Hello,

We fit out off-road vehicles for forestry crews and rescue services. We need an electric recovery winch on its own bumper mount, with rope, rope guide and a rope end that stows neatly at the front. We expect to sell 4,000 a year.

A bogged vehicle needs at least 32 kN on the first layer of rope, at 1.2 m/min or more. The rope may lie at either end of the drum, and nothing should take a permanent set. Crews need 24 m of usable rope, and one person must be able to pull it out by hand without power. If power fails, the load must stay where it is. They also ease vehicles down banks: 8 kN through 3 m, then 20 minutes' rest.

Supply is the vehicle's 12 V battery, behind a 500 A fuse. The winch body may be 600 mm long across the vehicle and weigh 30 kg without the mount. It lives outdoors in rain, salt and mud, from -25 to 50 °C.

Winch and guide must interchange with others on the market: M10 feet at 254 x 114.3 mm, and guide bolts 254 mm apart. The mount lies on the bumper and frame rails. Each rail has two M12 holes 80 mm apart, 385 mm from the vehicle's centreline. The tow hook's two M12 holes, 35 mm apart and 388 mm out, start 51 mm further forward. The hooks must stay usable.

We aim for a works cost of €450 for the whole kit. The maker is a metalworking and gear shop. It can pay for only a few large dedicated tools, and two fitters will assemble the winches at benches.

Regards,
Purchasing, vehicle equipment

The designer's answer:

**What the pull asks for**

I design for 35.6 kN, a tenth above the 32 kN asked. The rope comes first, because it sets the drum. Steel rope of 8 mm breaks at about 40 kN, too close to the pull, and 30 m of it weighs some 7.5 kg. Braided HMPE of the same size breaks at 66 kN and weighs 1.25 kg. Those 6 kg decide it, as I expect the finished winch at about 25 kg and the limit is 30.

The drum is 63.5 mm across and 226.5 mm between flanges. First-layer torque is 35.6 kN x 35.75 mm = 1,273 N m. Thirty metres lie in four layers of 27 turns, and the 136 mm flanges stand 7.5 mm above them. Ten wraps stay on. At a friction of 0.07 they cut the pull at the anchor screw to 35.6 / e^4.4 = 0.44 kN.

With the rope against one flange, the nearer support takes 35.6 x (130 + 109) / 260 = 33 kN. That is the load case for the frame.

**Getting 1,273 N m from a car battery**

A bought 3.6 kW series motor is good for about 12 N m. A worm drive of 216:1 at 40% efficiency would need 13.2 N m even at 32 kN. Planetary gears at 70% need 1,273 / 216 / 0.7 = 8.4 N m at my design load. Two stages of 15:1 would reach the ratio, but a 12-tooth sun of module 1.75 then needs a 294 mm ring, and the drum's axis is only 75 mm above the deck. So I use three stages of 6:1.

The first two stages share module 1 and 17, 34 and 85 teeth, so six planets are alike and one ring serves both. The last has 12, 24 and 60 teeth of module 1.75. Each of its three pins carries 1,273 / 3 / 0.0315 = 13.5 kN, hence 16 mm pins and a 15 mm carrier plate in 42CrMo4.

The motor sits left of the drum and the gearbox right. The brake's shaft and an 8 mm hexagon shaft join them through the hollow drum. Putting both at one end would hang some 250 mm of machinery outside one support.

**A brake that fits inside the drum**

The brake and its bearing take 104 mm of shaft. Outside the drum they would make the 532 mm body 636 mm long, so they go inside.

A cast-iron stator is keyed to the drum, between two linings that turn with the shaft. Shaft and drum must turn at different speeds, so clamping them together locks the winch. A torsion spring starts a cam up two ramps, and the load then tightens it. The linings have a friction arm of 0.35 x 19.7 = 6.9 mm. The ramps, with 10 mm lead and greased faces, need about 3.2 mm, or 6.5 mm if they run dry, so the brake holds itself when greased but has hardly any margin when dry. Winding in, the motor turns the follower and the cam backs off. Paying out, the motor's coupler meets the cam's lugs first and releases it.

Lowering 8 kN by 3 m frees 24 kJ. From that alone the 0.36 kg stator warms by 24,000 / (0.36 x 500) = 133 K, to 183 °C on a 50 °C day. The motor drives the cam's lining round against the stator and adds heat that isn't in this sum. The phenolic linings keep their friction to 250 °C. The rope's first 2.5 m, enough for the ten wraps that stay on the drum, have a heat sleeve.

The wraps squeeze the tube hard. Over the O-ring groove, where the wall is 7.05 mm, hoop stress is 35,600 / (8 x 7.05) = 630 MPa. Mild steel would collapse, so the tube is 42CrMo4 at 30 HRC. I bore it to 47.25 mm so that the 47 mm bearing and 46.9 mm stator stay free under load.

**Letting the rope run**

A clutch at the drum would carry the full 1,273 N m. Holding and freeing the ring of the first two stages means only 1,273 / 6 - 6 = 206 N m, before gear losses, on twelve prongs. Half a turn of a lever swings an eccentric pin and slides the ring 7 mm. The prongs overlap the housing's dogs by 6 mm, so they clear by 1 mm. Both are pointed and turn each other aside. Tip can still meet tip over about 2% of positions, and a nudge of the drum cures that.

**Frame, mount and rope guide**

Both supports and the end housing are die-cast A380, because their ribs, recesses and nut pockets would be slow to machine. Their dies, the fairlead's forging die and the cover's mould are, with two broaches for the ring gears, the large tools I spend money on. The supports have 1.5° of draft outside, 2.5° in their recesses, and 0.5 mm of stock on the faces that take motor and gearbox. Each support shrouds a drum flange in a recess, so rope can't slip down beside it. Two 16 mm tie rods join the supports.

The drum runs in moulded sleeves of bearing-grade PEEK. Rolling bearings for a 62 mm journal and 33 kN would be larger and would hurt the €450. The sleeves see 32,700 / (62 x 12.5) = 42 MPa, and in a power failure they may have to hold it for long. Acetal bears that for minutes only, while this PEEK takes over 100 MPa. Bronze would corrode its aluminium seat in salt.

The deck is 6 mm S355, laser-cut and bent, which saves a press tool. Two slits free its raised rear flange from the flat ends that bolt to the rails. A welded 5 mm upright carries the fairlead. Rollers can pinch fibre rope, so the guide is a forged, milled and black-anodised 6061 block with 8 mm radii on both sides of its slot. The 7075 thimble stows on its shelf.

Four 500 A solenoids reverse the motor's field. Beyond the motor their box would add at least its height of 77 mm and make the body 609 mm long, so it bridges the drum on a sheet bracket held by the tie rod screws. An ASA cover sheds rain.

**Making and building it**

Suns and planets are turned, hobbed and case-hardened. Ring gears are broached, which asks for through teeth. Cam, follower and coupler are investment cast and then machined. Carrier plates are laser-cut, while the thinner carrier rings are blanked, as 12,000 a year pay for small dies. Motor, solenoids, rope, tow hooks, ball bearing, bushes, O-rings and fasteners are bought.

The fitters put the brake into the drum, then join motor, motor support, drum, gear support, tie rods and control pack. The gearbox is stacked in its housing, mouth upward, so nothing needs holding. It slides over the hexagon shaft and ten screws close it. Lever, leads and cover follow, then the mount and the rope. Tow hooks and frame bolts go in on the vehicle.

**Check against the email**

- Pull of 32 kN: met in torque, 8.4 N m of the motor's 12 at 35.6 kN.
- No permanent set: missed. With the rope at one end, I estimate up to 275 MPa at the edge of a rear foot hole, and A380 yields at 160. The deck may keep 0.4 mm at a slit. Both are local, but first castings get a proof load and a porosity check beside the nut pockets. The supports need more metal round the foot holes and the deck thicker sheet, both worked out anew until they stay below yield with 35.6 kN at either end; that adds mass. The drum tube's 630 MPa is a mean, so the peaks at its groove and tapped holes have to be worked out too.
- Speed: 1,400 / 216 x π x 0.0715 = 1.46 m/min at the expected motor speed; to be tested.
- Fuse: about 435 A expected at 35.6 kN; to be tested.
- Usable rope: met, 27.4 m against 24. Anyone fitting 9.5 mm rope gets only about 19 m on safely.
- Pulling out by hand: the clutch frees the drum from the motor, and pulling the rope backs the brake off; drag to be tested.
- Holding without power: missed. With greased ramps the brake holds by calculation, but with dry ramps the margin is thin, 6.9 mm against 6.5. Balls must roll in the ramps in place of the sliding faces, which leaves little more than 10 / 2π = 1.6 mm to overcome, greased or dry. The balls' size and the shape and hardening of their tracks have to be worked out, and the hold then tested.
- Lowering: temperature not shown. The motor's share of the heat has to be worked out, and the stator made heavier if the linings would pass 250 °C; cooling in 20 minutes to be tested.
- Length: met, 532 mm of 600. Mass: about 25 kg estimated, to be weighed.
- Feet, guide bolts, rail and hook holes: met as drawn, at 254 x 114.3, 254, 80 and 35 mm. The guide's 199.5 x 43.5 mm collar needs as large a window in other mounts, which has to be checked. The hooks stay usable, as they stand over 100 mm outboard of the upright's wings.
- Weather: missed; temperature: to be tested. The drum's journals have no seals, so rain, salt and mud can reach the brake's bare steel and the gears. Seals must be added there, and even then the winch isn't for use under water.
- Tools and labour: five large dies and moulds and two broaches, while the other dies and moulds are small. Whether the maker can pay for these seven has to be asked. Whether two fitters keep up with 4,000 a year is to be tested.
- €450: not costed, which must be done before release. Shared gears and laser-cut plate serve it; PEEK sleeves add to it, as hardened ball tracks and thicker sheet will.

The deck also relies on the bumper beneath it, and the wear of the PEEK sleeves in salt and mud has to be tested.

The model below doesn't yet have the stronger supports, the thicker deck, the journals' seals or the balls in the brake's ramps, and every one of them holds up its release.

design.py (build123d, millimetres) builds the pieces and their assembly, and ends with product, the parts list, where each made piece names the folder of its shop programs. Its other words: bodies: what moves as one, the first standing still; joins: how the copies of a body hold; joints: a tree, each at 0 in the pose drawn; after: joints that move first; holds_by: the pair that keeps a setting, or hand, or load; stops: copies that meet at the end of a range; loops: pins that close a linkage; couples: gears, screws, belts and cables; followers: pushed along until they touch; springs: their two ends; cables: drawn only; order: each copy with the way it comes from, and how far; show: about six seconds of the product at work; stands: false if it is held, hung or bolted down; mounted: what a wall, door or bench holds; slack: loose by nature, but captive; along: threaded on before the wire is fixed; hosted: borne by the machine named in part_of; planet: wheels on a carrier; part_of: the larger machine; in_place: wound, tied or threaded where it sits; carries: the load of its use; yearly: how many are made in a year; spec: the ratings, loads, sizes and flows of such a product; turn: leaves its place by turning. Part 1 of 3:

FILE: design.py
"""Electric vehicle winch, 12 V, 35.6 kN, with fairlead and thimble on its bumper mount."""

from functools import cache
from math import acos, ceil, cos, degrees, pi, radians, sin, tan

from build123d import *


# Mount: it lies on the vehicle's bumper and frame rails. Heights are above the deck's top.
DECK, DECK_T, DECK_BEND, DECK_HALF = 32, 6, 10, 430  # the front lip hangs down to z = 0
DECK_FRONT, DECK_REAR, SLIT_X, SLIT_Y, SLIT_W = -151, 112, 350.5, 61.5, 6
REAR_BEND_Y, REAR_FLANGE_H, REAR_CORNER = 73, 29, 6
CREST_H, CREST_HALF, CREST_FOOT = 55, 190, 290  # the rear flange rises behind the winch
FRAME_BOLTS = [(side * 385, y) for side in (-1, 1) for y in (17, 97)]
HOOK_X, HOOK_BOLT_Y, HOOK_W, HOOK_T, HOOK_EDGE = 388, (-34, -69), 34, 21, 4
HOOK_Y, HOOK_R = -113, 31
HOOK_CURL = [(0, 27, 20, 5), (40, 27, 21, 8), (80, 26, 22, 10), (120, 23, 20, 9.5), (155, 18, 16, 7.5), (185, 14, 12, 5.5), (202, 11, 9, 4), (210, 6, 5, 2)]  # degrees round the curl, width, depth, edge radius
HOOK_BOLTS = [(side * HOOK_X, y) for side in (-1, 1) for y in HOOK_BOLT_Y]
FOOT_X, FOOT_Y = 127, 57.15  # standard winch feet, 254 x 114.3
FEET = [(x, y) for x in (-FOOT_X, FOOT_X) for y in (-FOOT_Y, FOOT_Y)]
UPRIGHT_Y, UPRIGHT_T, UPRIGHT_H, UPRIGHT_HALF = -100, 5, 108, 146
WING_ANGLE, WING_BEND, WING_TOP, WING_LENGTH, DRAIN = 40, 10, 27, 116, 6

# Fairlead and thimble
LEAD_X, LEAD_Z = 127, 54  # standard fairlead bolts, 254 apart
LEAD_T, LEAD_R, LEAD_SLOPE, LEAD_SINK = 22, 22, 27.5, 11
SLOT_L, SLOT_H, SLOT_FRONT_R, SLOT_BACK_R = 182, 20, 8, 8
WINDOW_L, REST_T, REST_PLAY = 200, UPRIGHT_T, 0.5  # a collar at the back lines the upright's window and rests on its sill
HORN_IN, HORN_OUT, HORN_R, HORN_STEP, HORN_TIP, HORN_HEEL = 26, 84, 7, 2.5, 59, 35
SEAT_UP, SEAT_OUT, SEAT_D = 65, 19, 64.5
CHANNEL_W, CHANNEL_D, CHANNEL_R = 24, 16, 12  # leads the rope's eye round the seat's edge
THIMBLE_D, THIMBLE_T, THIMBLE_BASE, LEDGE_R, LEDGE_SLOPE, CROWN_R, THIMBLE_TURN = 63.5, 25, 24, 12, 27, 32, -10
EYE_Z, EYE_R, EYE_TIP_R, EYE_DROP, EYE_FLARE = 60.5, 17, 7.5, 12, 8
LOOP_R, GROOVE_D, GROOVE_DROP, LEG_D, LEG_ANGLE = 28, 10, 18, 9.8, 20
THROAT_D, THROAT_DEPTH, THROAT_LEAD = 26, 14, 2  # takes both legs of the eye

# Frame and drum. Places along the drum's axis are x.
AXIS = 75
SUPPORT_X, SUPPORT_HALF, EAR_T, EAR_DROP, BOSS_R = 113.5, 75, 14, 45, 70
MOTOR_X, RING_X = -141, 141
DRAFT, CORE_DRAFT, STOCK = 1.5, 2.5, 0.5  # of the die castings
RECESS, SHROUD_R, HUB_BORE, HUB_WALL, WEB, RIM = 10, 70, 68, 6, 6, 4
RIBS, RIB, TIE_BOSS, SCREW_BOSS, RIM_FLAT = 20, 3.5, 10.5, 5.5, 62
SPOKE, HOOP_R, FLOOR_WEB = 4, 47, 7  # the radial ribs, a ring rib that ties them round the hub, and the gearbox's floor
NUT_FLOOR, NUT_POCKET, NUT_WALL, FOOT_HALF = 8, (18, 10), 4.5, 73
TIE_Y, TIE_Z, TIE_D = 58, 60, 16
DRUM_D, DRUM_WIDTH, FLANGE_D, FLANGE_T = 63.5, 226.5, 136, 8
DRUM_END, DRUM_BORE, DRUM_MOUTH, JOURNAL_D, JOURNAL_PLAY = 137, 45, 48, 62, 0.4
COLLAR_D, COLLAR_T, BUSHING_SLIT, PEG_R, PEG_D, PEG_L = 82, 1.5, 3, 44, 5, 4
HUB_D, HUB_L, HUB_SUNK, ANCHOR_X = 52, 22, 4, -95
ROPE_D, ROPE_TURNS, ROPE_LAYERS = 8, 27, 4  # with all 30 m wound on, the flanges stand 7.5 above the rope
ROPE_R = DRUM_D / 2 + ROPE_D / 2 + (ROPE_LAYERS - 1) * ROPE_D * cos(pi / 6)

# Motor: stud places are (distance from its face, degrees from the front, heading of the boot)
MOTOR_D, MOTOR_SEAM, MOTOR_L, MOTOR_BOLT_R, POLE_Z = 114.3, 97, 139, 44, 49
REGISTER_L, MOTOR_SPLINE_TEETH = 2.5, (1.25, 12, 0.3)  # the spline's module, teeth and shift
STUDS = {"A": (85, 70, 68), "F2": (14.5, 68, 130), "F1": (14.5, 112, 150)}
BOOT_R, BOOT_Z, BOOT_L, BOOT_TIP, BOOT_WALL = 12, 13, 52, 7, 2

# Brake
COUPLER_X, CUP_FLOOR, CUP_END, CUP_D, CUP_BORE = -134, 26, 56, 44, 36
SHAFT_X, SHAFT_D, SEAT_SHAFT_D, HEAD_D, HEAD_L, SOCKET_L, HEX, HEX_HOLE = -113.5, 14, 16, 26, 18, 12, 8, 8.15
BEARING_BORE, BEARING_D, BEARING_W = 20, 47, 14  # ISO 15, 6204: centres the brake in the drum
BRAKE_BORE = BEARING_D + 0.25  # bearing and stator stay free when loaded wraps squeeze the drum
CORD_D, GLAND_D, GLAND_W = 1.5, 49.4, 2  # an O-ring in the drum's bore centres the outer ring and keeps it from turning
FOLLOWER_X, FOLLOWER_L, CAM_D, CAM_LEAD, CAM_RELEASE, CAM_HUB = -107.5, 10, 26, 10, 36, 16.5
LUG_ARC, DRIVER_ARC, LOST_MOTION, TAKE_UP = 30, 40, 50, 1  # the lost motion lets the linings wear 1.4 in all
DISC_D, CAM_DISC_T, DISC_T, DISC_BOSS, LINING_T, LINING_BORE = 46, 5, 8, 2, 1.5, 32
STATOR_D, STATOR_L, STATOR_BORE, KEY_W, KEY_FLOOR = BEARING_D - 0.1, 40, 24, 6.3, 18.5
WIRE_D, COIL_R, COILS, COIL_PITCH, LEG_BEND, LEG_L, LEG_HOLE, PRELOAD = 1.2, 8.5, 12, 2.4, 5.5, 5, 1.5, 230  # the shaft is the coil's arbor, and keeps it off the stator
CAM_X = FOLLOWER_X + FOLLOWER_L + CAM_LEAD * CAM_RELEASE / 360
CAM_L = CAM_LEAD / 2 + CAM_HUB + CAM_DISC_T
STATOR_X = CAM_X + CAM_L + LINING_T
DISC_X = STATOR_X + STATOR_L + LINING_T
BEARING_X = DISC_X + DISC_T + DISC_BOSS
GLAND_X = BEARING_X + BEARING_W / 2
HEX_X, END_FLOAT = BEARING_X + BEARING_W + HEAD_L - SOCKET_L - 0.5, 0.8  # the shaft's chamfer sits in the socket's drilled hole

# Gears: three stages of 6:1, packed with molybdenum grease
SHIFT, BACKLASH, DRIVE_TEETH = 0.3, 0.08, 20
GAP, WASHER_T, GASKET_T = 0.5, 1.5, 0.5
LIGHT = dict(module=1, sun=17, planet=34, ring=85, d=81, plate=6, width=12, cover=3, opening=21, pin=10, bore=12, bush=12)
HEAVY = dict(module=1.75, sun=12, planet=24, ring=60, d=96, plate=15, width=24, cover=3, opening=32, pin=16, bore=18, bush=20)  # pin, bore, bush: ISO 3547 bushes
RATIO = 1 + HEAVY["ring"] / HEAVY["sun"]
LIGHT_L, HEAVY_L = (s["plate"] + s["width"] + s["cover"] + 2 * GAP for s in (LIGHT, HEAVY))
THIRD_X = RING_X - 1.5
SECOND_X = THIRD_X + HEAVY_L + WASHER_T + GAP
FIRST_X = SECOND_X + LIGHT_L + WASHER_T + GAP
BUSH_X, BUSH_BORE, BUSH_D, BUSH_L, BUSH_FLANGE = FIRST_X + LIGHT_L + GAP, 12, 18, 8, 3
PRESS, PIN_PRESS, PIN_PLAY = 0.04, 0.03, 0.04

# Gear case and clutch
RING_D, RING_L, SCREW_R, SCREWS = 141, 35, 64, 10
SPIGOT_D, SPIGOT_L = 115, 2.5
HOUSING_X, HOUSING_L, HOUSING_R, HOUSING_FLANGE = RING_X + RING_L + 2 * GASKET_T, 68, 53.5, 7
HOUSING_WALL, SLIDER_X, SLIDER_BORE, SLIDER_L, TRACK_R = 4, 191.5, 98, 40, 45.5
DOGS, DOG_ARC, DOG_LAND = 12, 6.5, 0.2  # pointed on both pieces, so that they turn each other aside
DOG_R, DOG_ROOF, PRONG_IN, PRONG_OUT, PRONG_L, PRONG_ROOF = 41, 30, 43.7, 46.8, 6.5, 45  # the housing's dogs and the ring's prongs
LEVER_X, LEVER_SEAT, LEVER_BOSS, RETAINER_D, RETAINER_H = 196, 69, 13, 23, 6
BARREL_D, BARREL_L, THROW, PIN_D, DETENT_DOWN, DETENT_SEAT, SEAL_DOWN = 16, 19.5, 3.5, 6, 10.5, 0.8, 5
DETENT_NOSE, DETENT_BOSS = 19, 8  # the boss runs out this long and twice this wide round the detent screw
KEY_PIN_D, KEY_PIN_L, KEY_PIN_DOWN = 3, 14, 2  # keys the lever to the eccentric above the seal
LEVER_D, LEVER_IN, LEVER_RISE, LEVER_ANGLE, LEVER_BEND, LEVER_ARM = 8, 12, 17, 60, 12, 23
KNOB_L, KNOB_D, KNOB_IN, KNOB_THREAD, LEVER_HOLE = 30, 17, 12, 6, 8.1  # the knob tightens on the lever's shoulder

# Control pack
BRACKET_T, BRACKET_FRONT, BRACKET_REAR, BRACKET_RELIEF = 3, -27, 47, 3
CHEEK_FRONT, CHEEK_REAR, CHEEK_EAR, CHEEK_SLOPE = -68, 72, 4, (12, 6)  # the rear ear's height over the shelf; length and fall of the front corner
BOX_Y, BOX_Z, BOX_L, BOX_W, BOX_H, BOX_R, BOX_WALL, BOX_DRAFT = 10, 168, 188, 134, 77, 11, 2.5, 2
BOX_SCREW_Z, REAR_SCREW_X, SOCKET_HOLES, SOCKET_D, SOCKET_FLANGE, CAP_H = 180, 58, 21, 21.4, 7, 31
TRAY_T, TRAY_PLAY, TRAY_LIP, LIP_IN, LIP_OUT = 2, 0.5, 16, 38, 76
NOTCH_W, NOTCH_H, NOTCH_R, GROMMET_LIP = 52, 18, 8, 2.5  # the leads leave by the tray's floor, behind the shelf
LANES, LANE_IN, EARTH_IN, LANE_SLIT, LEAD_BEND = (-18, -6, 6, 18), 10, 3.5, 1, 32  # the leads bend no tighter than three diameters
SOLENOID_X, SOLENOID_Y, SOLENOID_H, SOLENOID_FEET, POST = 43, 29, 40, 28, 14
BAR_T, BAR_W, FUSE_FEET, FUSE_H = 3, 18, 22, 24
SOLENOIDS = [(-SOLENOID_X, -SOLENOID_Y), (SOLENOID_X, -SOLENOID_Y), (-SOLENOID_X, SOLENOID_Y), (SOLENOID_X, SOLENOID_Y)]

UP = (Align.CENTER, Align.CENTER, Align.MIN)
DOWN = (Align.CENTER, Align.CENTER, Align.MAX)


def polar(radius, angle):
    return radius * cos(radians(angle)), radius * sin(radians(angle))


def turned(outside, inside=None):
    """A round body from its outside and its bore, both as (radius, z) with z rising."""
    inside = inside or [(0, outside[0][1]), (0, outside[-1][1])]
    with BuildPart() as body:
        with BuildSketch(Plane.XZ):
            Polygon(*outside, *inside[::-1], align=None)
        revolve(axis=Axis.Z)
    return body.part


def barrel(d, length, edge=0.5):
    """The outside of a cylinder with chamfered ends."""
    return [(d / 2 - edge, 0), (d / 2, edge), (d / 2, length - edge), (d / 2 - edge, length)]


def bore(d, length, edge=0.5):
    return [(d / 2 + edge, 0), (d / 2, edge), (d / 2, length - edge), (d / 2 + edge, length)]


def ring(d, hole, length):
    return turned([(d / 2, 0), (d / 2, length)], [(hole / 2, 0), (hole / 2, length)])


def sector(inner, outer, middle, arc):
    with BuildSketch() as shape:
        Circle(outer)
        Circle(inner, mode=Mode.SUBTRACT)
        Polygon((0, 0), polar(2 * outer, middle - arc / 2), polar(2 * outer, middle + arc / 2), align=None, mode=Mode.INTERSECT)
    return shape.sketch


def bent(t, radius, angle, leg=0):
    """Section of sheet that leaves the origin along +x, its outer face on y = 0, and bends toward -y."""
    with BuildSketch() as section:
        with Locations((0, -radius - t)):
            add(sector(radius, radius + t, 90 - angle / 2, angle))
            if leg:
                with PolarLocations(radius, 1, 90 - angle):
                    Rectangle(t, leg, align=(Align.MIN, Align.MAX))
    return section.sketch


def flank(module, teeth, shift, thin, low, high):
    """One involute flank from radius low to high, as (radius, degrees from the tooth's middle)."""
    pressure = radians(20)
    base = module * teeth / 2 * cos(pressure)
    half = (pi / 2 + 2 * shift * tan(pressure) - thin / module) / teeth + tan(pressure) - pressure
    start = max(base, low)
    radii = [start + (high - start) * (k / 4) ** 1.5 for k in range(5)]
    return [(r, degrees(half - tan(acos(base / r)) + acos(base / r))) for r in radii]


@cache
def toothed(module, teeth, shift, thin, low, high):
    """Outline of involute teeth between two radii, one tooth on +x."""
    side, pitch = flank(module, teeth, shift, thin, low, high), 360 / teeth
    foot, top = side[0][1], side[-1][1]
    with BuildLine() as tooth:
        for way in (-1, 1):
            Spline(*[polar(r, way * a) for r, a in side])
            if side[0][0] > low:
                Line(polar(low, way * foot), polar(side[0][0], way * foot))
        CenterArc((0, 0), high, -top, 2 * top)
        CenterArc((0, 0), low, foot, pitch - 2 * foot)
    return Face(Wire([edge.rotate(Axis.Z, k * pitch) for k in range(teeth) for edge in tooth.edges()]))


def tip_d(module, teeth, shift):
    return module * (teeth + 2 + 2 * shift)


def gear(blank, module, teeth, shift):
    """The blank with its tooth gaps cut."""
    with BuildPart() as wheel:
        with BuildSketch():
            add(toothed(module, teeth, shift, BACKLASH, module * (teeth / 2 - 1.25 + shift), tip_d(module, teeth, shift) / 2 + 0.05))
        extrude(amount=blank.bounding_box().max.Z)
        add(blank, mode=Mode.INTERSECT)
    return wheel.part


def sun_teeth(stage):
    return stage["module"], stage["sun"], SHIFT


def planet_teeth(stage):
    return stage["module"], stage["planet"], -SHIFT


def ring_teeth(stage):
    """The room inside a ring gear."""
    module, teeth = stage["module"], stage["ring"]
    return module, teeth, -SHIFT, -BACKLASH, module * (teeth / 2 - 1), module * (teeth / 2 + 1.25 - SHIFT)


def ring_room(stage):
    return toothed(*ring_teeth(stage)).rotate(Axis.Z, 180 / stage["ring"])


def spline_seat(module, teeth, shift, major, play=0):
    """The room inside a splined hole that takes a gear's teeth."""
    return module, teeth, shift, -play, round(module * teeth * 0.478, 1), major / 2


def seat_d(module, teeth, shift):
    """Teeth are turned down to this where they are pressed into a carrier."""
    return round(tip_d(module, teeth, shift) - 1.2)


# ---------------------------------------------------------------- mount


def make_deck():
    """One blank: the front lip is bent down, and the flange between the two slits up."""
    outer, flange_half = DECK_BEND + DECK_T, SLIT_X - SLIT_W / 2
    with BuildPart() as deck:
        with BuildSketch():
            with Locations((0, DECK_FRONT + outer)):
                Rectangle(2 * DECK_HALF, DECK_REAR - DECK_FRONT - outer, align=(Align.CENTER, Align.MIN))
            with Locations((0, REAR_BEND_Y)):
                Rectangle(2 * SLIT_X, DECK_REAR, align=(Align.CENTER, Align.MIN), mode=Mode.SUBTRACT)
            with Locations((-SLIT_X, DECK_REAR), (SLIT_X, DECK_REAR)):
                SlotCenterToCenter(2 * (DECK_REAR - SLIT_Y), SLIT_W, rotation=90, mode=Mode.SUBTRACT)
            fillet(vertices().group_by(Axis.Y)[-1], REAR_CORNER)
            with Locations(*FRAME_BOLTS, *HOOK_BOLTS):
                Circle(13.5 / 2, mode=Mode.SUBTRACT)
            with Locations(*FEET):
                Circle(11 / 2, mode=Mode.SUBTRACT)
        extrude(amount=-DECK_T)
        with BuildSketch(Plane((0, DECK_FRONT + outer, 0), (0, -1, 0), (-1, 0, 0))):
            add(bent(DECK_T, DECK_BEND, 90, DECK - outer))
        extrude(amount=DECK_HALF, both=True)
        with BuildSketch(Plane((0, REAR_BEND_Y, -DECK_T), (0, 1, 0), (-1, 0, 0))):
            add(bent(DECK_T, DECK_BEND, 90, REAR_FLANGE_H - DECK_BEND))
        extrude(amount=flange_half, both=True)
        fillet(edges().filter_by(Axis.Y).group_by(Axis.Z)[-1], REAR_CORNER)
        with BuildSketch(Plane.XZ.offset(-REAR_BEND_Y - outer)):
            Polygon((-CREST_FOOT, REAR_FLANGE_H), (CREST_FOOT, REAR_FLANGE_H), (CREST_HALF, CREST_H), (-CREST_HALF, CREST_H), align=None)
        extrude(amount=DECK_T)
    return deck.part


def make_upright():
    outer = WING_BEND + UPRIGHT_T
    wing = Plane(Pos(UPRIGHT_HALF, outer) * Rot(Z=WING_ANGLE) * Pos(0, -outer) * Plane.XZ.location)
    with BuildPart() as upright:
        with BuildSketch(Plane.XZ):
            Rectangle(UPRIGHT_HALF, UPRIGHT_H, align=Align.MIN)
            with Locations((UPRIGHT_HALF, 0)):
                Circle(DRAIN, mode=Mode.SUBTRACT)
            with Locations((0, LEAD_Z)):
                SlotOverall(WINDOW_L, 2 * LEAD_R, mode=Mode.SUBTRACT)  # rope window
            with Locations((LEAD_X, LEAD_Z)):
                Circle(11 / 2, mode=Mode.SUBTRACT)
        extrude(amount=-UPRIGHT_T)
        with BuildSketch(Plane((UPRIGHT_HALF, 0, UPRIGHT_H), (1, 0, 0), (0, 0, -1))):
            add(bent(UPRIGHT_T, WING_BEND, WING_ANGLE))
        extrude(amount=UPRIGHT_H - DRAIN)
        with BuildSketch(wing):
            with BuildLine():
                Polyline((WING_LENGTH, 7), (WING_LENGTH, 0), (0, 0), (0, UPRIGHT_H), (WING_TOP, UPRIGHT_H), (WING_TOP + 2, 62))
                RadiusArc((WING_TOP + 2, 62), (WING_LENGTH, 7), -88)
            make_face()
            fillet(vertices().group_by(Axis.Y)[-1].sort_by(Axis.X)[-1], 10)
            Circle(DRAIN, mode=Mode.SUBTRACT)
        extrude(amount=-UPRIGHT_T)
        mirror(about=Plane.YZ)
    return upright.part


def make_tow_hook():
    """One forging: the shank narrows and flows into a horn that curls up and back."""
    rear, front = HOOK_BOLT_Y
    neck = front - HOOK_W / 3
    _, root_w, root_t, root_edge = HOOK_CURL[0]
    with BuildPart() as hook:
        for share in (0, 0.25, 0.6):
            with BuildSketch(Plane.XZ.offset(-neck - share * (HOOK_Y - neck))):
                ease = share ** 2 * (3 - 2 * share)
                RectangleRounded(HOOK_W + ease * (root_w - HOOK_W), HOOK_T + ease * (root_t - HOOK_T), HOOK_EDGE + ease * (root_edge - HOOK_EDGE), align=(Align.CENTER, Align.MIN))
        for angle, width, depth, edge in HOOK_CURL:
            with BuildSketch(Plane(Pos(0, HOOK_Y, root_t / 2 + HOOK_R) * Rot(X=90 - angle) * Pos(Y=-HOOK_R))):
                RectangleRounded(width, depth, edge)
        loft()
        split(bisect_by=Plane.XY)
        with BuildSketch(Plane.XZ.offset(-rear)) as shank:
            RectangleRounded(HOOK_W, HOOK_T, HOOK_EDGE, align=(Align.CENTER, Align.MIN))
        extrude(amount=rear - neck)
        revolve(split(shank.sketch, Plane.YZ, mode=Mode.PRIVATE), Axis((0, rear, 0), (0, 0, 1)), 180)
        with Locations(*[(0, y) for y in HOOK_BOLT_Y]):
            Hole(13.5 / 2, HOOK_T)
    return hook.part


def roof(x, below=0):
    """Height of the fairlead's sloping top over its bolts, or of a line so far below it."""
    return (LEAD_R - below) / cos(radians(LEAD_SLOPE)) + (LEAD_X - x) * tan(radians(LEAD_SLOPE))


def fairlead_outline():
    shoulder = Vector(LEAD_X, 0) + polar(LEAD_R, 90 - LEAD_SLOPE)
    with BuildSketch() as outline:
        with BuildLine():
            Line((0, -LEAD_R), (LEAD_X, -LEAD_R))
            CenterArc((LEAD_X, 0), LEAD_R, -90, 180 - LEAD_SLOPE)
            Polyline(shoulder, (HORN_IN, roof(HORN_IN)), (0, roof(HORN_IN)))
            mirror(about=Plane.YZ)
        make_face()
    return outline.sketch


def horn_outline():
    """The two horns between which the rope rises to the stowed thimble."""
    inner, outer = (Vector(x, roof(x, HORN_STEP + HORN_R)) for x in (HORN_IN, HORN_OUT))
    with BuildSketch() as horns:
        SlotCenterPoint((inner + outer) / 2, outer, 2 * HORN_R)
        mirror(about=Plane.YZ)
    return horns.sketch


def horn_front(x):
    return HORN_TIP + (HORN_HEEL - HORN_TIP) * (abs(x) - HORN_IN) / (HORN_OUT - HORN_IN)


def collar_outline():
    with BuildSketch() as collar:
        with Locations((0, -REST_PLAY / 2)):
            SlotOverall(WINDOW_L - REST_PLAY, 2 * LEAD_R - REST_PLAY)
    return collar.sketch

def make_fairlead():
    with BuildPart() as fairlead:
        with BuildSketch():
            add(fairlead_outline())
        extrude(amount=LEAD_T)
        with BuildSketch():
            add(collar_outline())
        extrude(amount=-REST_T)
        with BuildSketch():
            SlotOverall(SLOT_L, SLOT_H)
        extrude(amount=LEAD_T, both=True, mode=Mode.SUBTRACT)
        for end, radius in ((-1, SLOT_FRONT_R), (0, SLOT_BACK_R)):
            fillet(faces().sort_by(Axis.Z)[end].inner_wires()[0].edges(), radius)
        with Locations((-LEAD_X, 0, LEAD_T), (LEAD_X, 0, LEAD_T)):
            CounterBoreHole(11 / 2, 18 / 2, LEAD_SINK)
        with BuildSketch(Plane.XY.offset(LEAD_T)):
            add(horn_outline())
        extrude(amount=horn_front(0) - LEAD_T)
        with BuildSketch(Plane.XZ):
            Polygon((0, horn_front(0)), (100, horn_front(100)), (100, 90), (-100, 90), (-100, horn_front(100)), align=None)
        extrude(amount=-100, mode=Mode.SUBTRACT)
        with BuildSketch(Plane.XZ.offset(-SEAT_UP)):
            with Locations((0, SEAT_OUT)):
                Circle(SEAT_D / 2)
        extrude(amount=-30, mode=Mode.SUBTRACT)
        with BuildSketch(Plane.XZ.offset(CHANNEL_R - SEAT_UP)):
            with Locations((0, LEAD_T + CHANNEL_D / 2)):
                SlotOverall(CHANNEL_W, CHANNEL_D)
        revolve(axis=Axis((0, SEAT_UP - CHANNEL_R, LEAD_T - CHANNEL_R), (-1, 0, 0)), revolution_arc=90, mode=Mode.SUBTRACT)
    return fairlead.part


def rope_leg(side, run):
    """A point of the rope's eye, so far below where it leaves the thimble's groove."""
    x, z = polar(LOOP_R, -LEG_ANGLE)
    return side * (x - run * sin(radians(LEG_ANGLE))), 0, EYE_Z + z - run * cos(radians(LEG_ANGLE))


def rope_groove():
    inner, floor = LOOP_R - GROOVE_D / 2, EYE_Z - GROOVE_DROP - GROOVE_D / 2
    with BuildPart() as groove:
        with BuildSketch(Plane.XZ):
            with Locations((0, floor)):
                Rectangle(100, 100, align=(Align.CENTER, Align.MIN))
                SlotCenterToCenter(2 * (EYE_Z - floor), 2 * inner, rotation=90, mode=Mode.SUBTRACT)
            fillet([corner for corner in vertices().group_by(Axis.Y)[0] if abs(corner.X) < LOOP_R], GROOVE_D / 2)
        extrude(amount=GROOVE_D / 2, both=True)
        fillet([edge for face in faces().filter_by(Plane.XZ) for edge in face.edges() if abs(edge.center().X) < 50 and edge.center().Z < floor + 100], GROOVE_D / 2 - 0.1)
    return groove.part


THROAT = [(THROAT_D / 2 + THROAT_LEAD, 0), (THROAT_D / 2, THROAT_LEAD), (THROAT_D / 2, THROAT_DEPTH)]


def eye_outline(flare=0):
    """The narrowest line of the pear-shaped eye, or a line so far outside it."""
    top, tip = EYE_R + flare, EYE_TIP_R + flare
    lean = degrees(acos((EYE_R - EYE_TIP_R) / EYE_DROP)) - 90
    shoulder, toe = Vector(polar(top, lean)), Vector(polar(tip, lean)) - Vector(0, EYE_DROP)
    with BuildSketch() as eye:
        with BuildLine():
            ThreePointArc(shoulder, (0, top), (-shoulder.X, shoulder.Y))
            ThreePointArc(toe, (0, -EYE_DROP - tip), (-toe.X, toe.Y))
            Line(shoulder, toe)
            Line((-shoulder.X, shoulder.Y), (-toe.X, toe.Y))
        make_face()
    return eye.sketch


def eye_room():
    """The eye, flared to both cheeks; the flare's foot is let into the ledges."""
    with BuildPart() as wall:
        with BuildSketch():
            add(eye_outline(2 * EYE_FLARE))
            add(eye_outline(), mode=Mode.SUBTRACT)
        extrude(amount=THIMBLE_T / 2, both=True)
        fillet([edge for face in faces().filter_by(Plane.XY) for edge in face.inner_wires()[0].edges()], EYE_FLARE)
    with BuildPart() as room:
        extrude(eye_outline(EYE_FLARE), CROWN_R, both=True)
        add(wall.part, mode=Mode.SUBTRACT)
    return room.part


LEDGE_Z = THIMBLE_BASE + (CROWN_R - THIMBLE_T / 2) * tan(radians(LEDGE_SLOPE))  # where the ledge's slope would meet the cheek


def make_thimble():
    with BuildPart() as thimble:
        with BuildSketch(Plane.XZ):
            Rectangle(2 * CROWN_R, EYE_Z, align=(Align.CENTER, Align.MIN))
            with Locations((0, EYE_Z)):
                Circle(CROWN_R)
        extrude(amount=CROWN_R, both=True)
        with BuildSketch(Plane.YZ):  # each cheek sweeps out into a sloping ledge
            Polygon((THIMBLE_T / 2, LEDGE_Z), (CROWN_R, THIMBLE_BASE), (CROWN_R, 2 * EYE_Z), (THIMBLE_T / 2, 2 * EYE_Z), align=None)
            fillet(vertices().sort_by(Axis.Y)[1], LEDGE_R)
            mirror(about=Plane.YZ)
        extrude(amount=CROWN_R, both=True, mode=Mode.SUBTRACT)
        add(Pos(Z=EYE_Z) * Rot(X=90) * eye_room(), mode=Mode.SUBTRACT)
        Cylinder(THIMBLE_D / 2, EYE_Z + 2 * CROWN_R, align=UP, mode=Mode.INTERSECT)
        add(turned(THROAT), mode=Mode.SUBTRACT)
        add(rope_groove(), mode=Mode.SUBTRACT)
        for side in (-1, 1):
            with Locations(Pos(rope_leg(side, 52)) * Rot(Y=side * LEG_ANGLE)):
                Cylinder(LEG_D / 2, 75, align=UP, mode=Mode.SUBTRACT)
    return thimble.part


# ---------------------------------------------------------------- frame and drum


MOTOR_FACE, GEAR_FACE, GEAR_FLOOR = -MOTOR_X - SUPPORT_X, RING_X - SUPPORT_X, THIRD_X - WASHER_T - GAP / 2 - SUPPORT_X
TIE_HOLES, FOOT_Z = [(-TIE_Y, TIE_Z), (TIE_Y, TIE_Z)], FOOT_X - SUPPORT_X
MOTOR_BOLTS, CASE_SCREWS = [(-MOTOR_BOLT_R, 0), (MOTOR_BOLT_R, 0)], [polar(SCREW_R, 360 * k / SCREWS) for k in range(SCREWS)]


def support_outline():
    corners = [(FOOT_HALF, -AXIS - 1), (SUPPORT_HALF, 12), (TIE_Y + 10.5, TIE_Z + 11), (0, 77)]
    with BuildSketch() as outline:
        with BuildLine():
            FilletPolyline(*corners, *[(-x, y) for x, y in corners[-2::-1]], radius=[8, 150, 11, 200, 11, 150, 8], close=True)
        make_face()
    return outline.sketch


def round_corners(radius):
    offset(amount=-radius)
    offset(amount=radius)


@cache
def support_pockets():
    """What is cored out of a support's inner face: the recess that shrouds the drum's flange, and the corners beside it. All walls between are even."""
    with BuildSketch() as inside:
        offset(support_outline(), -RIM)
        split(bisect_by=Plane.XZ.offset(AXIS - RIM), keep=Keep.BOTTOM)
        with Locations((-SUPPORT_HALF, -AXIS), (SUPPORT_HALF, -AXIS)):  # housings of the foot nuts
            Rectangle(2 * (SUPPORT_HALF - FOOT_Y + NUT_WALL) + NUT_POCKET[0], 2 * (NUT_FLOOR + NUT_POCKET[1] + RIM), mode=Mode.SUBTRACT)
        with Locations(*TIE_HOLES):
            Circle(TIE_BOSS, mode=Mode.SUBTRACT)
    with BuildSketch() as recess:
        with PolarLocations(0, 2, angular_range=180):
            Rectangle(RIM_FLAT, 4 * SHROUD_R)
        add(inside.sketch, mode=Mode.INTERSECT)
        Circle(SHROUD_R)
        round_corners(2)
    with BuildSketch() as corners:
        add(inside.sketch)
        Circle(SHROUD_R + RIB, mode=Mode.SUBTRACT)
        with PolarLocations(0, 2, angular_range=180):
            Rectangle(RIM_FLAT + 2 * RIB, 4 * SHROUD_R, mode=Mode.SUBTRACT)
        round_corners(1.8)
    return recess.sketch, corners.sketch


def support_casting(face, floor, tapped, edge):
    """A drum support as cast: z = 0 is its inner face; face is its thickness, floor the level of the web's outside."""
    recess, corners = support_pockets()
    with BuildSketch() as under_ears:
        with Locations((0, EAR_DROP - RIM)):
            Rectangle(2 * SUPPORT_HALF, AXIS, align=(Align.CENTER, Align.MIN))
        Circle(BOSS_R - RIB, mode=Mode.SUBTRACT)
    with BuildPart() as casting:
        with BuildSketch():
            add(support_outline())
        extrude(amount=EAR_T, taper=DRAFT)
        with BuildSketch():  # the ears stay thinner, for bracket and screw heads
            add(support_outline())
            split(bisect_by=Plane.XZ.offset(-EAR_DROP))
            Circle(BOSS_R + 1)
            fillet(vertices().group_by(Axis.Y)[-1], 5)
        extrude(amount=face + STOCK, taper=DRAFT)
        fillet(faces().sort_by(Axis.Z)[-1].edges(), edge)
        with BuildSketch():
            add([recess, corners])
        extrude(amount=RECESS, taper=CORE_DRAFT, mode=Mode.SUBTRACT)
        with BuildSketch(Plane.XY.offset(RECESS)):  # pockets between hub, ribs and screw bosses
            offset(recess, -0.6)
            Circle(HOOP_R + SPOKE, mode=Mode.SUBTRACT)
            Circle(HOOP_R)
            with PolarLocations(0, RIBS):
                Rectangle(2 * SHROUD_R, SPOKE, align=(Align.MIN, Align.CENTER), mode=Mode.SUBTRACT)
            add(offset(corners, -0.6, mode=Mode.PRIVATE))
            add(under_ears.sketch, mode=Mode.SUBTRACT)
            Circle(HUB_BORE / 2 + HUB_WALL, mode=Mode.SUBTRACT)
            with Locations(*tapped):
                Circle(SCREW_BOSS, mode=Mode.SUBTRACT)
            round_corners(2)
        extrude(amount=face - WEB - RECESS, taper=CORE_DRAFT, mode=Mode.SUBTRACT)
        fillet(edges(Select.LAST).group_by(Axis.Z)[-1], 1)
        if floor < face:  # the web steps in behind the ring gear's register
            with Locations((0, 0, floor - FLOOR_WEB)):
                Cone(SPIGOT_D / 2 + 2, SPIGOT_D / 2 + 4, face - floor + 2.5, align=UP)
        with BuildSketch(Plane.XY.offset(FOOT_Z - 8.5)):
            with Locations((-FOOT_Y, NUT_FLOOR - AXIS), (FOOT_Y, NUT_FLOOR - AXIS)):
                RectangleRounded(*NUT_POCKET, 0.8, align=(Align.CENTER, Align.MIN))
        extrude(amount=face, taper=-DRAFT, mode=Mode.SUBTRACT)
        fillet(edges(Select.LAST).group_by(Axis.Z)[0], 0.6)
        with Locations(*TIE_HOLES):
            Cone(9 / 2, 10.2 / 2, EAR_T, align=UP, mode=Mode.SUBTRACT)
        with Locations((0, 0, face + STOCK)):
            with Locations(*tapped):
                Cone(1.5, 2.3, face + STOCK - RECESS, align=DOWN, mode=Mode.SUBTRACT)
            Cone(HUB_BORE / 2 - 1.2, HUB_BORE / 2 - 0.4, face + STOCK - RECESS, align=DOWN, mode=Mode.SUBTRACT)
            if floor < face:
                Cone(SPIGOT_D / 2 - 0.7, SPIGOT_D / 2 - 0.4, face + STOCK - floor, align=DOWN, mode=Mode.SUBTRACT)
    return casting.part


def machined_support(casting, face, tapped):
    with BuildPart() as support:
        add(casting)
        split(bisect_by=Plane.XY.offset(face), keep=Keep.BOTTOM)
        split(bisect_by=Plane.XZ.offset(AXIS), keep=Keep.BOTTOM)
        Hole(HUB_BORE / 2, face)
        with Locations(*tapped):
            Hole(6 / 2, face)
        with BuildSketch(Plane.XZ.offset(AXIS)):
            with Locations((-FOOT_Y, FOOT_Z), (FOOT_Y, FOOT_Z)):
                Circle(11 / 2)
        extrude(amount=-NUT_FLOOR - 1, mode=Mode.SUBTRACT)
    return support.part


def motor_support_casting():
    return support_casting(MOTOR_FACE, MOTOR_FACE, MOTOR_BOLTS, 3.5)


def gear_support_casting():
    return support_casting(GEAR_FACE, GEAR_FLOOR, CASE_SCREWS, 1.5)


def make_motor_support():
    return machined_support(motor_support_casting(), MOTOR_FACE, MOTOR_BOLTS)


def make_gear_support():
    with BuildPart() as support:
        add(machined_support(gear_support_casting(), GEAR_FACE, CASE_SCREWS))
        with Locations((0, 0, GEAR_FLOOR)):
            Cylinder(SPIGOT_D / 2, GEAR_FACE, align=UP, mode=Mode.SUBTRACT)
    return support.part


TIE_ROD, TIE_THREAD = barrel(TIE_D, 2 * SUPPORT_X), 18


def make_tie_rod():
    with BuildPart() as rod:
        add(turned(TIE_ROD))
        with Locations(Rot(X=180), Pos(Z=2 * SUPPORT_X)):
            add(tapped_hole(8, 6.8, TIE_THREAD, TIE_THREAD + 4), mode=Mode.SUBTRACT)
    return rod.part


def tapped_hole(d, core, thread, depth):
    """A blind hole from z = 0 downward that ends in the drill's point."""
    step = [(core / 2, -thread), (d / 2, -thread)] if core < d else []
    return turned([(0.01, -depth - 0.3 * core), (core / 2, -depth), *step, (d / 2, 0)])


JOURNAL_R, JOURNAL_X, FLANGE_HOLE = (JOURNAL_D - JOURNAL_PLAY) / 2, DRUM_WIDTH / 2 + FLANGE_T, JOURNAL_D
DRUM_HALF = [(DRUM_D / 2, DRUM_WIDTH / 2), (JOURNAL_R + 0.1, DRUM_WIDTH / 2), (JOURNAL_R + 0.1, JOURNAL_X), (JOURNAL_R, JOURNAL_X), (JOURNAL_R, DRUM_END - 1), (JOURNAL_R - 1, DRUM_END)]
DRUM_OUTSIDE = [(r, -z) for r, z in DRUM_HALF[::-1]] + DRUM_HALF
HUB_X, KEY_X, BRAKE_END = DRUM_END - HUB_SUNK - HUB_L, STATOR_X + STATOR_L / 2, BEARING_X + BEARING_W + 2
DRUM_INSIDE = [(DRUM_MOUTH / 2, -DRUM_END), (DRUM_MOUTH / 2, STATOR_X - 2), (BRAKE_BORE / 2, STATOR_X), (BRAKE_BORE / 2, BRAKE_END), (DRUM_BORE / 2, BRAKE_END),
               (DRUM_BORE / 2, HUB_X), (HUB_D / 2, HUB_X), (HUB_D / 2, DRUM_END)]


def make_drum_tube():
    with BuildPart() as tube:
        add(turned(DRUM_OUTSIDE, DRUM_INSIDE))
        with Locations((0, 0, GLAND_X)):  # groove for the bearing's O-ring
            Cylinder(GLAND_D / 2, GLAND_W, mode=Mode.SUBTRACT)
        with Locations(*[Pos(Z=x) * Rot(X=-90) for x in (KEY_X, ANCHOR_X)]):  # brake key and rope anchor
            Cylinder(6 / 2, DRUM_D, align=UP, mode=Mode.SUBTRACT)
    return tube.part


def make_drum_flange():
    return ring(FLANGE_D, FLANGE_HOLE, FLANGE_T)


DRIVE = HEAVY["module"], DRIVE_TEETH, 0
HUB_SPLINE = spline_seat(*DRIVE, tip_d(*DRIVE) + 1, play=0.5)
HUB_OUTSIDE = barrel(HUB_D - 0.1, HUB_L)


def make_drum_hub():
    with BuildPart() as hub:
        add(turned(HUB_OUTSIDE))
        extrude(toothed(*HUB_SPLINE), HUB_L, (0, 0, 1), mode=Mode.SUBTRACT)
    return hub.part


BUSHING_L, BUSHING_DRAFT = DRUM_END - SUPPORT_X - RECESS, 0.13
BUSHING_BORE = [(JOURNAL_D / 2 + BUSHING_DRAFT / 10, -COLLAR_T), (JOURNAL_D / 2 - BUSHING_DRAFT, BUSHING_L)]


def make_drum_bushing():
    """A greased split sleeve, of even wall so that it settles flat in its seat; the peg on its collar stands between two of the support's ribs."""
    peg = polar(PEG_R, 90 - 180 / RIBS)
    with BuildPart() as bushing:
        with BuildSketch():
            Circle(COLLAR_D / 2)
            with Locations(peg):
                Circle(PEG_D)
        extrude(amount=-COLLAR_T)
        Cone(HUB_BORE / 2, HUB_BORE / 2 - BUSHING_DRAFT, BUSHING_L, align=UP)
        add(turned(BUSHING_BORE), mode=Mode.SUBTRACT)
        with Locations(peg):
            Cone(PEG_D / 2, PEG_D / 2 - 0.2, PEG_L, align=UP)
        with BuildSketch():
            Rectangle(BUSHING_SLIT, COLLAR_D, align=(Align.CENTER, Align.MAX))
        extrude(amount=BUSHING_L, both=True, taper=-1, mode=Mode.SUBTRACT)
    return bushing.part


def make_rope():
    """The wound rope, with the pocket of its anchor lug."""
    pitch = (DRUM_WIDTH - 8) / ROPE_TURNS
    with BuildPart() as rope:
        with BuildSketch(Plane.XZ):
            Polygon((DRUM_D / 2, 5 - DRUM_WIDTH / 2), (ROPE_R + 0.5, 1 - DRUM_WIDTH / 2), (ROPE_R + 0.5, DRUM_WIDTH / 2 - 1), (DRUM_D / 2, DRUM_WIDTH / 2 - 5), align=None)
            with Locations((ROPE_R, 0)), GridLocations(0, pitch + 0.2, 1, ROPE_TURNS):
                Circle(ROPE_D / 2)
        revolve(axis=Axis.Z)
        with Locations(Pos(Z=ANCHOR_X) * Rot(X=-90)):
            Cylinder(6.5 / 2, DRUM_D / 2 + ROPE_D, align=UP, mode=Mode.SUBTRACT)
            with Locations((0, 0, DRUM_D / 2 + 2)):
                Cylinder(6, ROPE_D, align=UP, mode=Mode.SUBTRACT)
    return rope.part


# ---------------------------------------------------------------- motor

MOTOR_SPLINE = *MOTOR_SPLINE_TEETH, 0, SHAFT_D / 2 + 0.05, tip_d(*MOTOR_SPLINE_TEETH) / 2 + 0.2
STUD_SEAT, EARTH, SHOULDER_X = 5, (85, 175), COUPLER_X - 0.3


def on_motor(z, angle, heading=0):
    """On the motor's skin, z pointing out."""
    return Rot(Z=angle) * Pos(MOTOR_D / 2, 0, z) * Rot(Y=90) * Rot(Z=heading)


POLES, POLE_SCREW = [on_motor(POLE_Z, 45 + 90 * k) * Pos(Z=-0.8) for k in range(4)], [(4, -12), (4, -4.96), (8.96, 0)]


def make_motor():
    r = MOTOR_D / 2
    with BuildPart() as motor:
        add(turned([(HUB_BORE / 2 - 0.03, -REGISTER_L), (HUB_BORE / 2 - 0.03, 0), (r, 0), (r, MOTOR_SEAM - 0.5), (r - 0.6, MOTOR_SEAM), (r, MOTOR_SEAM + 0.5), (r - 1, MOTOR_L), (37, MOTOR_L), (31, MOTOR_L + 7)]))
        fillet(edges().filter_by(GeomType.CIRCLE).group_by(Axis.Z)[-2].sort_by(SortBy.RADIUS)[-1], 3.5)
        with Locations((0, 0, -REGISTER_L)):
            Cylinder(10.03, 40 + REGISTER_L, align=UP, mode=Mode.SUBTRACT)
        with Locations(*MOTOR_BOLTS):
            Hole(6.6 / 2)
        with Locations(*POLES):
            add(turned([(4, -15), *POLE_SCREW[1:], (POLE_SCREW[-1][0], 2)]), mode=Mode.SUBTRACT)
        with Locations(*[on_motor(z, angle) * Pos(Z=-2) for z, angle, _ in STUDS.values()]):
            Cylinder(BOOT_R - BOOT_WALL + 0.55, STUD_SEAT + 2, align=UP)
            Cylinder(4, STUD_SEAT + 13, align=UP)
        with Locations(on_motor(*EARTH) * Pos(Z=-2)):  # earth stud
            Cylinder(8, STUD_SEAT + 2, align=UP)
            Cylinder(4, STUD_SEAT + 13, align=UP)
    return motor.part


def make_motor_shaft():
    with BuildPart() as shaft:
        Cylinder(10, SHOULDER_X - MOTOR_X + 40, align=DOWN)
        extrude(toothed(*MOTOR_SPLINE_TEETH, BACKLASH, 6.5, tip_d(*MOTOR_SPLINE_TEETH) / 2), SHAFT_X - GAP - SHOULDER_X, (0, 0, 1))
    return shaft.part


def make_pole_screw():
    with BuildPart() as screw:
        add(turned(POLE_SCREW))
        with BuildSketch():
            RegularPolygon(5 / 2, 6, major_radius=False)
        extrude(amount=-3, mode=Mode.SUBTRACT)
    return screw.part


def make_rating_plate():
    with BuildPart() as plate:
        with BuildSketch(Plane.YZ.offset(MOTOR_D / 2 - 3)):
            RectangleRounded(19, 66, 3)
        extrude(amount=5)
        with Locations((0, 0, -40)):
            add(ring(MOTOR_D + 1.2, MOTOR_D, 80), mode=Mode.INTERSECT)
        with Locations(*[on_motor(z, 0) * Pos(Z=0.2) for z in (-28, 28)]):
            Cone(2.2, 1.2, 1.4, align=UP)
    return plate.part


def boot_body(inset):
    with BuildPart() as body:
        Cylinder(BOOT_R - inset, BOOT_Z, align=UP)
        with Locations((0, 0, BOOT_Z)):
            Sphere(BOOT_R - inset, arc_size1=0, align=UP, rotation=(0, 0, 180))
            Cone(BOOT_R - 1 - inset, BOOT_TIP - inset, BOOT_L, rotation=(0, 90, 0), align=UP)
    return body.part


def make_boot():
    with BuildPart() as boot:
        add(boot_body(0))
        add(boot_body(BOOT_WALL), mode=Mode.SUBTRACT)
    return boot.part


# ---------------------------------------------------------------- brake


def coupler_casting():
    with BuildPart() as coupler:
        add(turned([(13, 0), (13, CUP_FLOOR - 8), (CUP_D / 2, CUP_FLOOR - 4), (CUP_D / 2, CUP_END)], [(6.5, 0), (6.5, CUP_FLOOR), (CUP_BORE / 2, CUP_FLOOR), (CUP_BORE / 2, CUP_END)]))
        with BuildSketch(Plane.XY.offset(CUP_FLOOR)):
            with PolarLocations(0, 2):
                add(sector(CAM_D / 2 + 0.6, CUP_BORE / 2 + 1, -(LUG_ARC + DRIVER_ARC + TAKE_UP) / 2, DRIVER_ARC - TAKE_UP))
        extrude(amount=CUP_END - CUP_FLOOR)
    return coupler.part


def make_coupler():
    with BuildPart() as coupler:
        add(coupler_casting())
        extrude(toothed(*MOTOR_SPLINE), CUP_FLOOR, (0, 0, 1), mode=Mode.SUBTRACT)
    return coupler.part


def ramps(way):
    """All that lies above (way 1) or below (-1) the two right-hand ramps that rise from z = 0; they run in molybdenum paste."""
    ramp = Face.make_surface_from_curves(*[Edge.make_helix(CAM_LEAD, CAM_LEAD / 2, r) for r in (4, CAM_D / 2 + 1)])
    room = Solid.extrude(ramp, (0, 0, way * CAM_LEAD))
    return [room, room.rotate(Axis.Z, 180)]


def lugs(middle):
    with BuildSketch() as pair:
        with PolarLocations(0, 2):
            add(sector(CAM_D / 2 - 1, CUP_BORE / 2 - 0.6, middle, LUG_ARC))
    return pair.sketch


def follower_casting():
    with BuildPart() as follower:
        add(ring(CAM_D, SHAFT_D - 1.5, FOLLOWER_L + CAM_LEAD / 2 - 0.2))
        with Locations((0, 0, FOLLOWER_L)):
            for room in ramps(1):
                add(room, mode=Mode.SUBTRACT)
        extrude(lugs(0), FOLLOWER_L - 1)
    return follower.part


def make_follower():
    with BuildPart() as follower:
        add(follower_casting())
        Hole(SHAFT_D / 2, CAM_L)
        with Locations(Pos(Z=FOLLOWER_L / 2) * Rot(X=90)):
            Hole(5.1 / 2, CAM_D)
    return follower.part

def cam_casting():
    with BuildPart() as cam:
        with Locations((0, 0, 0.2)):
            add(ring(CAM_D, SHAFT_D - 1.5, CAM_L - 0.2))
        for room in ramps(-1):
            add(room, rotation=(0, 0, CAM_RELEASE), mode=Mode.SUBTRACT)
        with Locations((0, 0, CAM_L - CAM_DISC_T)):
            add(ring(DISC_D, CAM_D - 2, CAM_DISC_T))
        with BuildSketch(Plane.XY.offset(CAM_LEAD / 2 + 0.5)):
            add(lugs(-LUG_ARC - DRIVER_ARC - LOST_MOTION))
        extrude(amount=CAM_HUB)
    return cam.part


SPRING_HOLES = [(COIL_R, -LEG_BEND), (COIL_R, LEG_BEND)]


def make_cam():
    with BuildPart() as cam:
        add(cam_casting())
        Hole(SHAFT_D / 2, CAM_L)
        with Locations((*SPRING_HOLES[0], CAM_L)):
            add(tapped_hole(LEG_HOLE, LEG_HOLE, 0, LEG_L + 1), mode=Mode.SUBTRACT)
    return cam.part


def make_lining():
    return ring(DISC_D, LINING_BORE, LINING_T)


STATOR = barrel(STATOR_D, STATOR_L), bore(STATOR_BORE, STATOR_L)


def make_stator():
    with BuildPart() as stator:
        add(turned(*STATOR))
        with Locations((0, KEY_FLOOR)):
            Box(KEY_W, 10, STATOR_L, align=(Align.CENTER, Align.MIN, Align.MIN), mode=Mode.SUBTRACT)
    return stator.part


DISC = [*barrel(DISC_D, DISC_T), (HEAD_D / 2, DISC_T), (HEAD_D / 2, DISC_T + DISC_BOSS)], bore(SEAT_SHAFT_D, DISC_T + DISC_BOSS)


def make_brake_disc():
    with BuildPart() as disc:
        add(turned(*DISC))
        with Locations(SPRING_HOLES[1]):
            Hole(LEG_HOLE / 2)
    return disc.part


SEAT_Z, BEARING_Z, HEAD_Z = DISC_X - SHAFT_X, BEARING_X - SHAFT_X, BEARING_X + BEARING_W - SHAFT_X
SHAFT_R, SEAT_R, BEARING_R, SHAFT_L = (SHAFT_D - 0.06) / 2, (SEAT_SHAFT_D + PRESS) / 2, (BEARING_BORE + 0.01) / 2, HEAD_Z + HEAD_L  # the bearing's seat is k5
BRAKE_SHAFT = [(SHAFT_R - 0.5, 0), (SHAFT_R, 0.5), (SHAFT_R, SEAT_Z), (SEAT_R - 0.5, SEAT_Z), (SEAT_R, SEAT_Z + 1), (SEAT_R, BEARING_Z), (BEARING_R - 0.5, BEARING_Z), (BEARING_R, BEARING_Z + 1),
               (BEARING_R, HEAD_Z), (HEAD_D / 2, HEAD_Z), (HEAD_D / 2, SHAFT_L - 1), (HEAD_D / 2 - 1, SHAFT_L)]
CROSS_PIN_Z = FOLLOWER_X + FOLLOWER_L / 2 - SHAFT_X


def make_brake_shaft():
    with BuildPart() as shaft:
        add(turned(BRAKE_SHAFT))
        with Locations((0, 0, SHAFT_L)):
            add(tapped_hole(HEX, HEX, 0, SOCKET_L + 4), mode=Mode.SUBTRACT)
        with BuildSketch(Plane.XY.offset(SHAFT_L)):
            RegularPolygon(HEX_HOLE / 2, 6, major_radius=False)
        extrude(amount=-SOCKET_L, mode=Mode.SUBTRACT)
        with Locations(Pos(Z=CROSS_PIN_Z) * Rot(X=90)):
            Hole(4.98 / 2)
    return shaft.part


def make_brake_spring():
    height = COILS * COIL_PITCH
    with BuildLine() as wire:
        coil = Helix(COIL_PITCH, height, COIL_R)
        for end, way, hole, z in ((0, -1, SPRING_HOLES[0], -LEG_BEND), (1, 1, SPRING_HOLES[1], height + LEG_BEND)):
            arc = TangentArc(coil @ end, (*hole, z), tangent=way * (coil % end))
            leg = Line(arc @ 1, arc @ 1 + (arc % 1) * (LEG_L + 1))
    with BuildPart() as spring:
        with BuildSketch(Plane(leg @ 1, z_dir=leg % 1)):
            Circle(WIRE_D / 2)
        sweep(path=wire.wire())
    return spring.part


HEX_L = HOUSING_X + HOUSING_L - HOUSING_WALL - END_FLOAT - HEX_X
HEX_ENDS = barrel(HEX + 2, HEX_L, 1.5)


def make_hex_shaft():
    with BuildPart() as shaft:
        with BuildSketch():
            RegularPolygon(HEX / 2, 6, major_radius=False)
        extrude(amount=HEX_L)
        add(turned(HEX_ENDS), mode=Mode.INTERSECT)
    return shaft.part


# ---------------------------------------------------------------- gears


def pin_places(stage):
    return [polar(stage["module"] * (stage["sun"] + stage["planet"]) / 2, 120 * k) for k in range(3)]


def planet_blank(stage):
    return barrel(tip_d(*planet_teeth(stage)), stage["width"], 0.4), bore(stage["bore"], stage["width"], 0.4)


def make_planet():
    return gear(turned(*planet_blank(LIGHT)), *planet_teeth(LIGHT))


def make_output_planet():
    return gear(turned(*planet_blank(HEAVY)), *planet_teeth(HEAVY))


PLANET_PIN, OUTPUT_PIN = barrel(LIGHT["pin"], LIGHT_L), barrel(HEAVY["pin"], HEAVY_L)


def make_planet_pin():
    return turned(PLANET_PIN)


def make_output_pin():
    return turned(OUTPUT_PIN)


def pinion_blank(module, teeth, shift, length, seat, hole):
    """A pinion whose last length, seat, is turned down and pressed into a carrier."""
    tip, r = tip_d(module, teeth, shift) / 2, (seat_d(module, teeth, shift) + PRESS) / 2
    return [(tip - 0.4, 0), (tip, 0.4), (tip, length - seat), (r, length - seat), (r, length - 0.4), (r - 0.4, length)], [(hole / 2, 0), (hole / 2, length)]


SECOND_SUN = *sun_teeth(LIGHT), LIGHT_L + WASHER_T, LIGHT["plate"], 9.8
THIRD_SUN = *sun_teeth(HEAVY), HEAVY_L - HEAVY["plate"] + WASHER_T + LIGHT["plate"], LIGHT["plate"], 10
DRIVE_GEAR = *DRIVE, THIRD_X + HEAVY["plate"] - HUB_X, HEAVY["plate"], 12
FIRST_SUN_X = FIRST_X + LIGHT["plate"] + GAP
FIRST_SUN_W, FIRST_SUN_L, FIRST_SUN_R = BUSH_X - GAP - FIRST_SUN_X, BUSH_X + BUSH_L - FIRST_SUN_X, (BUSH_BORE - 0.05) / 2
FIRST_SUN = barrel(tip_d(*sun_teeth(LIGHT)), FIRST_SUN_W, 0.4) + [(FIRST_SUN_R, FIRST_SUN_W), (FIRST_SUN_R, FIRST_SUN_L - 0.4), (FIRST_SUN_R - 0.4, FIRST_SUN_L)]


def make_first_sun():
    with BuildPart() as sun:
        add(gear(turned(FIRST_SUN), *sun_teeth(LIGHT)))
        with BuildSketch():
            RegularPolygon(HEX_HOLE / 2, 6, major_radius=False)
        extrude(amount=FIRST_SUN_L, mode=Mode.SUBTRACT)
    return sun.part


def make_second_sun():
    return gear(turned(*pinion_blank(*SECOND_SUN)), *SECOND_SUN[:3])


def make_third_sun():
    return gear(turned(*pinion_blank(*THIRD_SUN)), *THIRD_SUN[:3])


def make_drive_gear():
    return gear(turned(*pinion_blank(*DRIVE_GEAR)), *DRIVE_GEAR[:3])


def carrier_spline(pinion):
    return spline_seat(*pinion[:3], seat_d(*pinion[:3]))


def carrier_plate(stage, thickness, opening):
    with BuildPart() as plate:
        with BuildSketch():
            Circle(stage["d"] / 2)
            add(opening, mode=Mode.SUBTRACT)
            with Locations(*pin_places(stage)):
                Circle((stage["pin"] - PIN_PRESS) / 2, mode=Mode.SUBTRACT)
        extrude(amount=thickness)
    return plate.part


def make_first_carrier():
    return carrier_plate(LIGHT, LIGHT["plate"], toothed(*carrier_spline(SECOND_SUN)))


def make_second_carrier():
    return carrier_plate(LIGHT, LIGHT["plate"], toothed(*carrier_spline(THIRD_SUN)))


def make_third_carrier():
    return carrier_plate(HEAVY, HEAVY["plate"], toothed(*carrier_spline(DRIVE_GEAR)))


def make_carrier_ring():
    return carrier_plate(LIGHT, LIGHT["cover"], Circle(LIGHT["opening"] / 2))


def make_output_carrier_ring():
    return carrier_plate(HEAVY, HEAVY["cover"], Circle(HEAVY["opening"] / 2))


def make_stop_washer():
    return ring(SLIDER_BORE - 1.5, 40, WASHER_T)


def make_thrust_washer():
    return ring(2 * ring_teeth(LIGHT)[4] - 1.5, LIGHT["opening"], WASHER_T)


SPIGOT_R = (SPIGOT_D - 0.06) / 2
RING_HALF = [(RING_D / 2, RING_L - 0.5), (RING_D / 2 - 0.5, RING_L), (SPIGOT_R, RING_L), (SPIGOT_R, RING_L + SPIGOT_L - 0.5), (SPIGOT_R - 0.5, RING_L + SPIGOT_L)]
RING_OUTSIDE = [(r, RING_L - z) for r, z in RING_HALF[::-1]] + RING_HALF


def make_ring_gear():
    with BuildPart() as gear_ring:
        add(turned(RING_OUTSIDE))
        with BuildSketch(Plane.XY.offset(-SPIGOT_L)):
            add(ring_room(HEAVY))
        extrude(amount=RING_L + 2 * SPIGOT_L, mode=Mode.SUBTRACT)
        with Locations(*CASE_SCREWS):
            Hole(6.6 / 2, RING_L)
    return gear_ring.part


def make_gasket():
    with BuildPart() as gasket:
        add(ring(RING_D, SPIGOT_D + 0.4, GASKET_T))
        with Locations(*CASE_SCREWS):
            Hole(6.4 / 2)
    return gasket.part
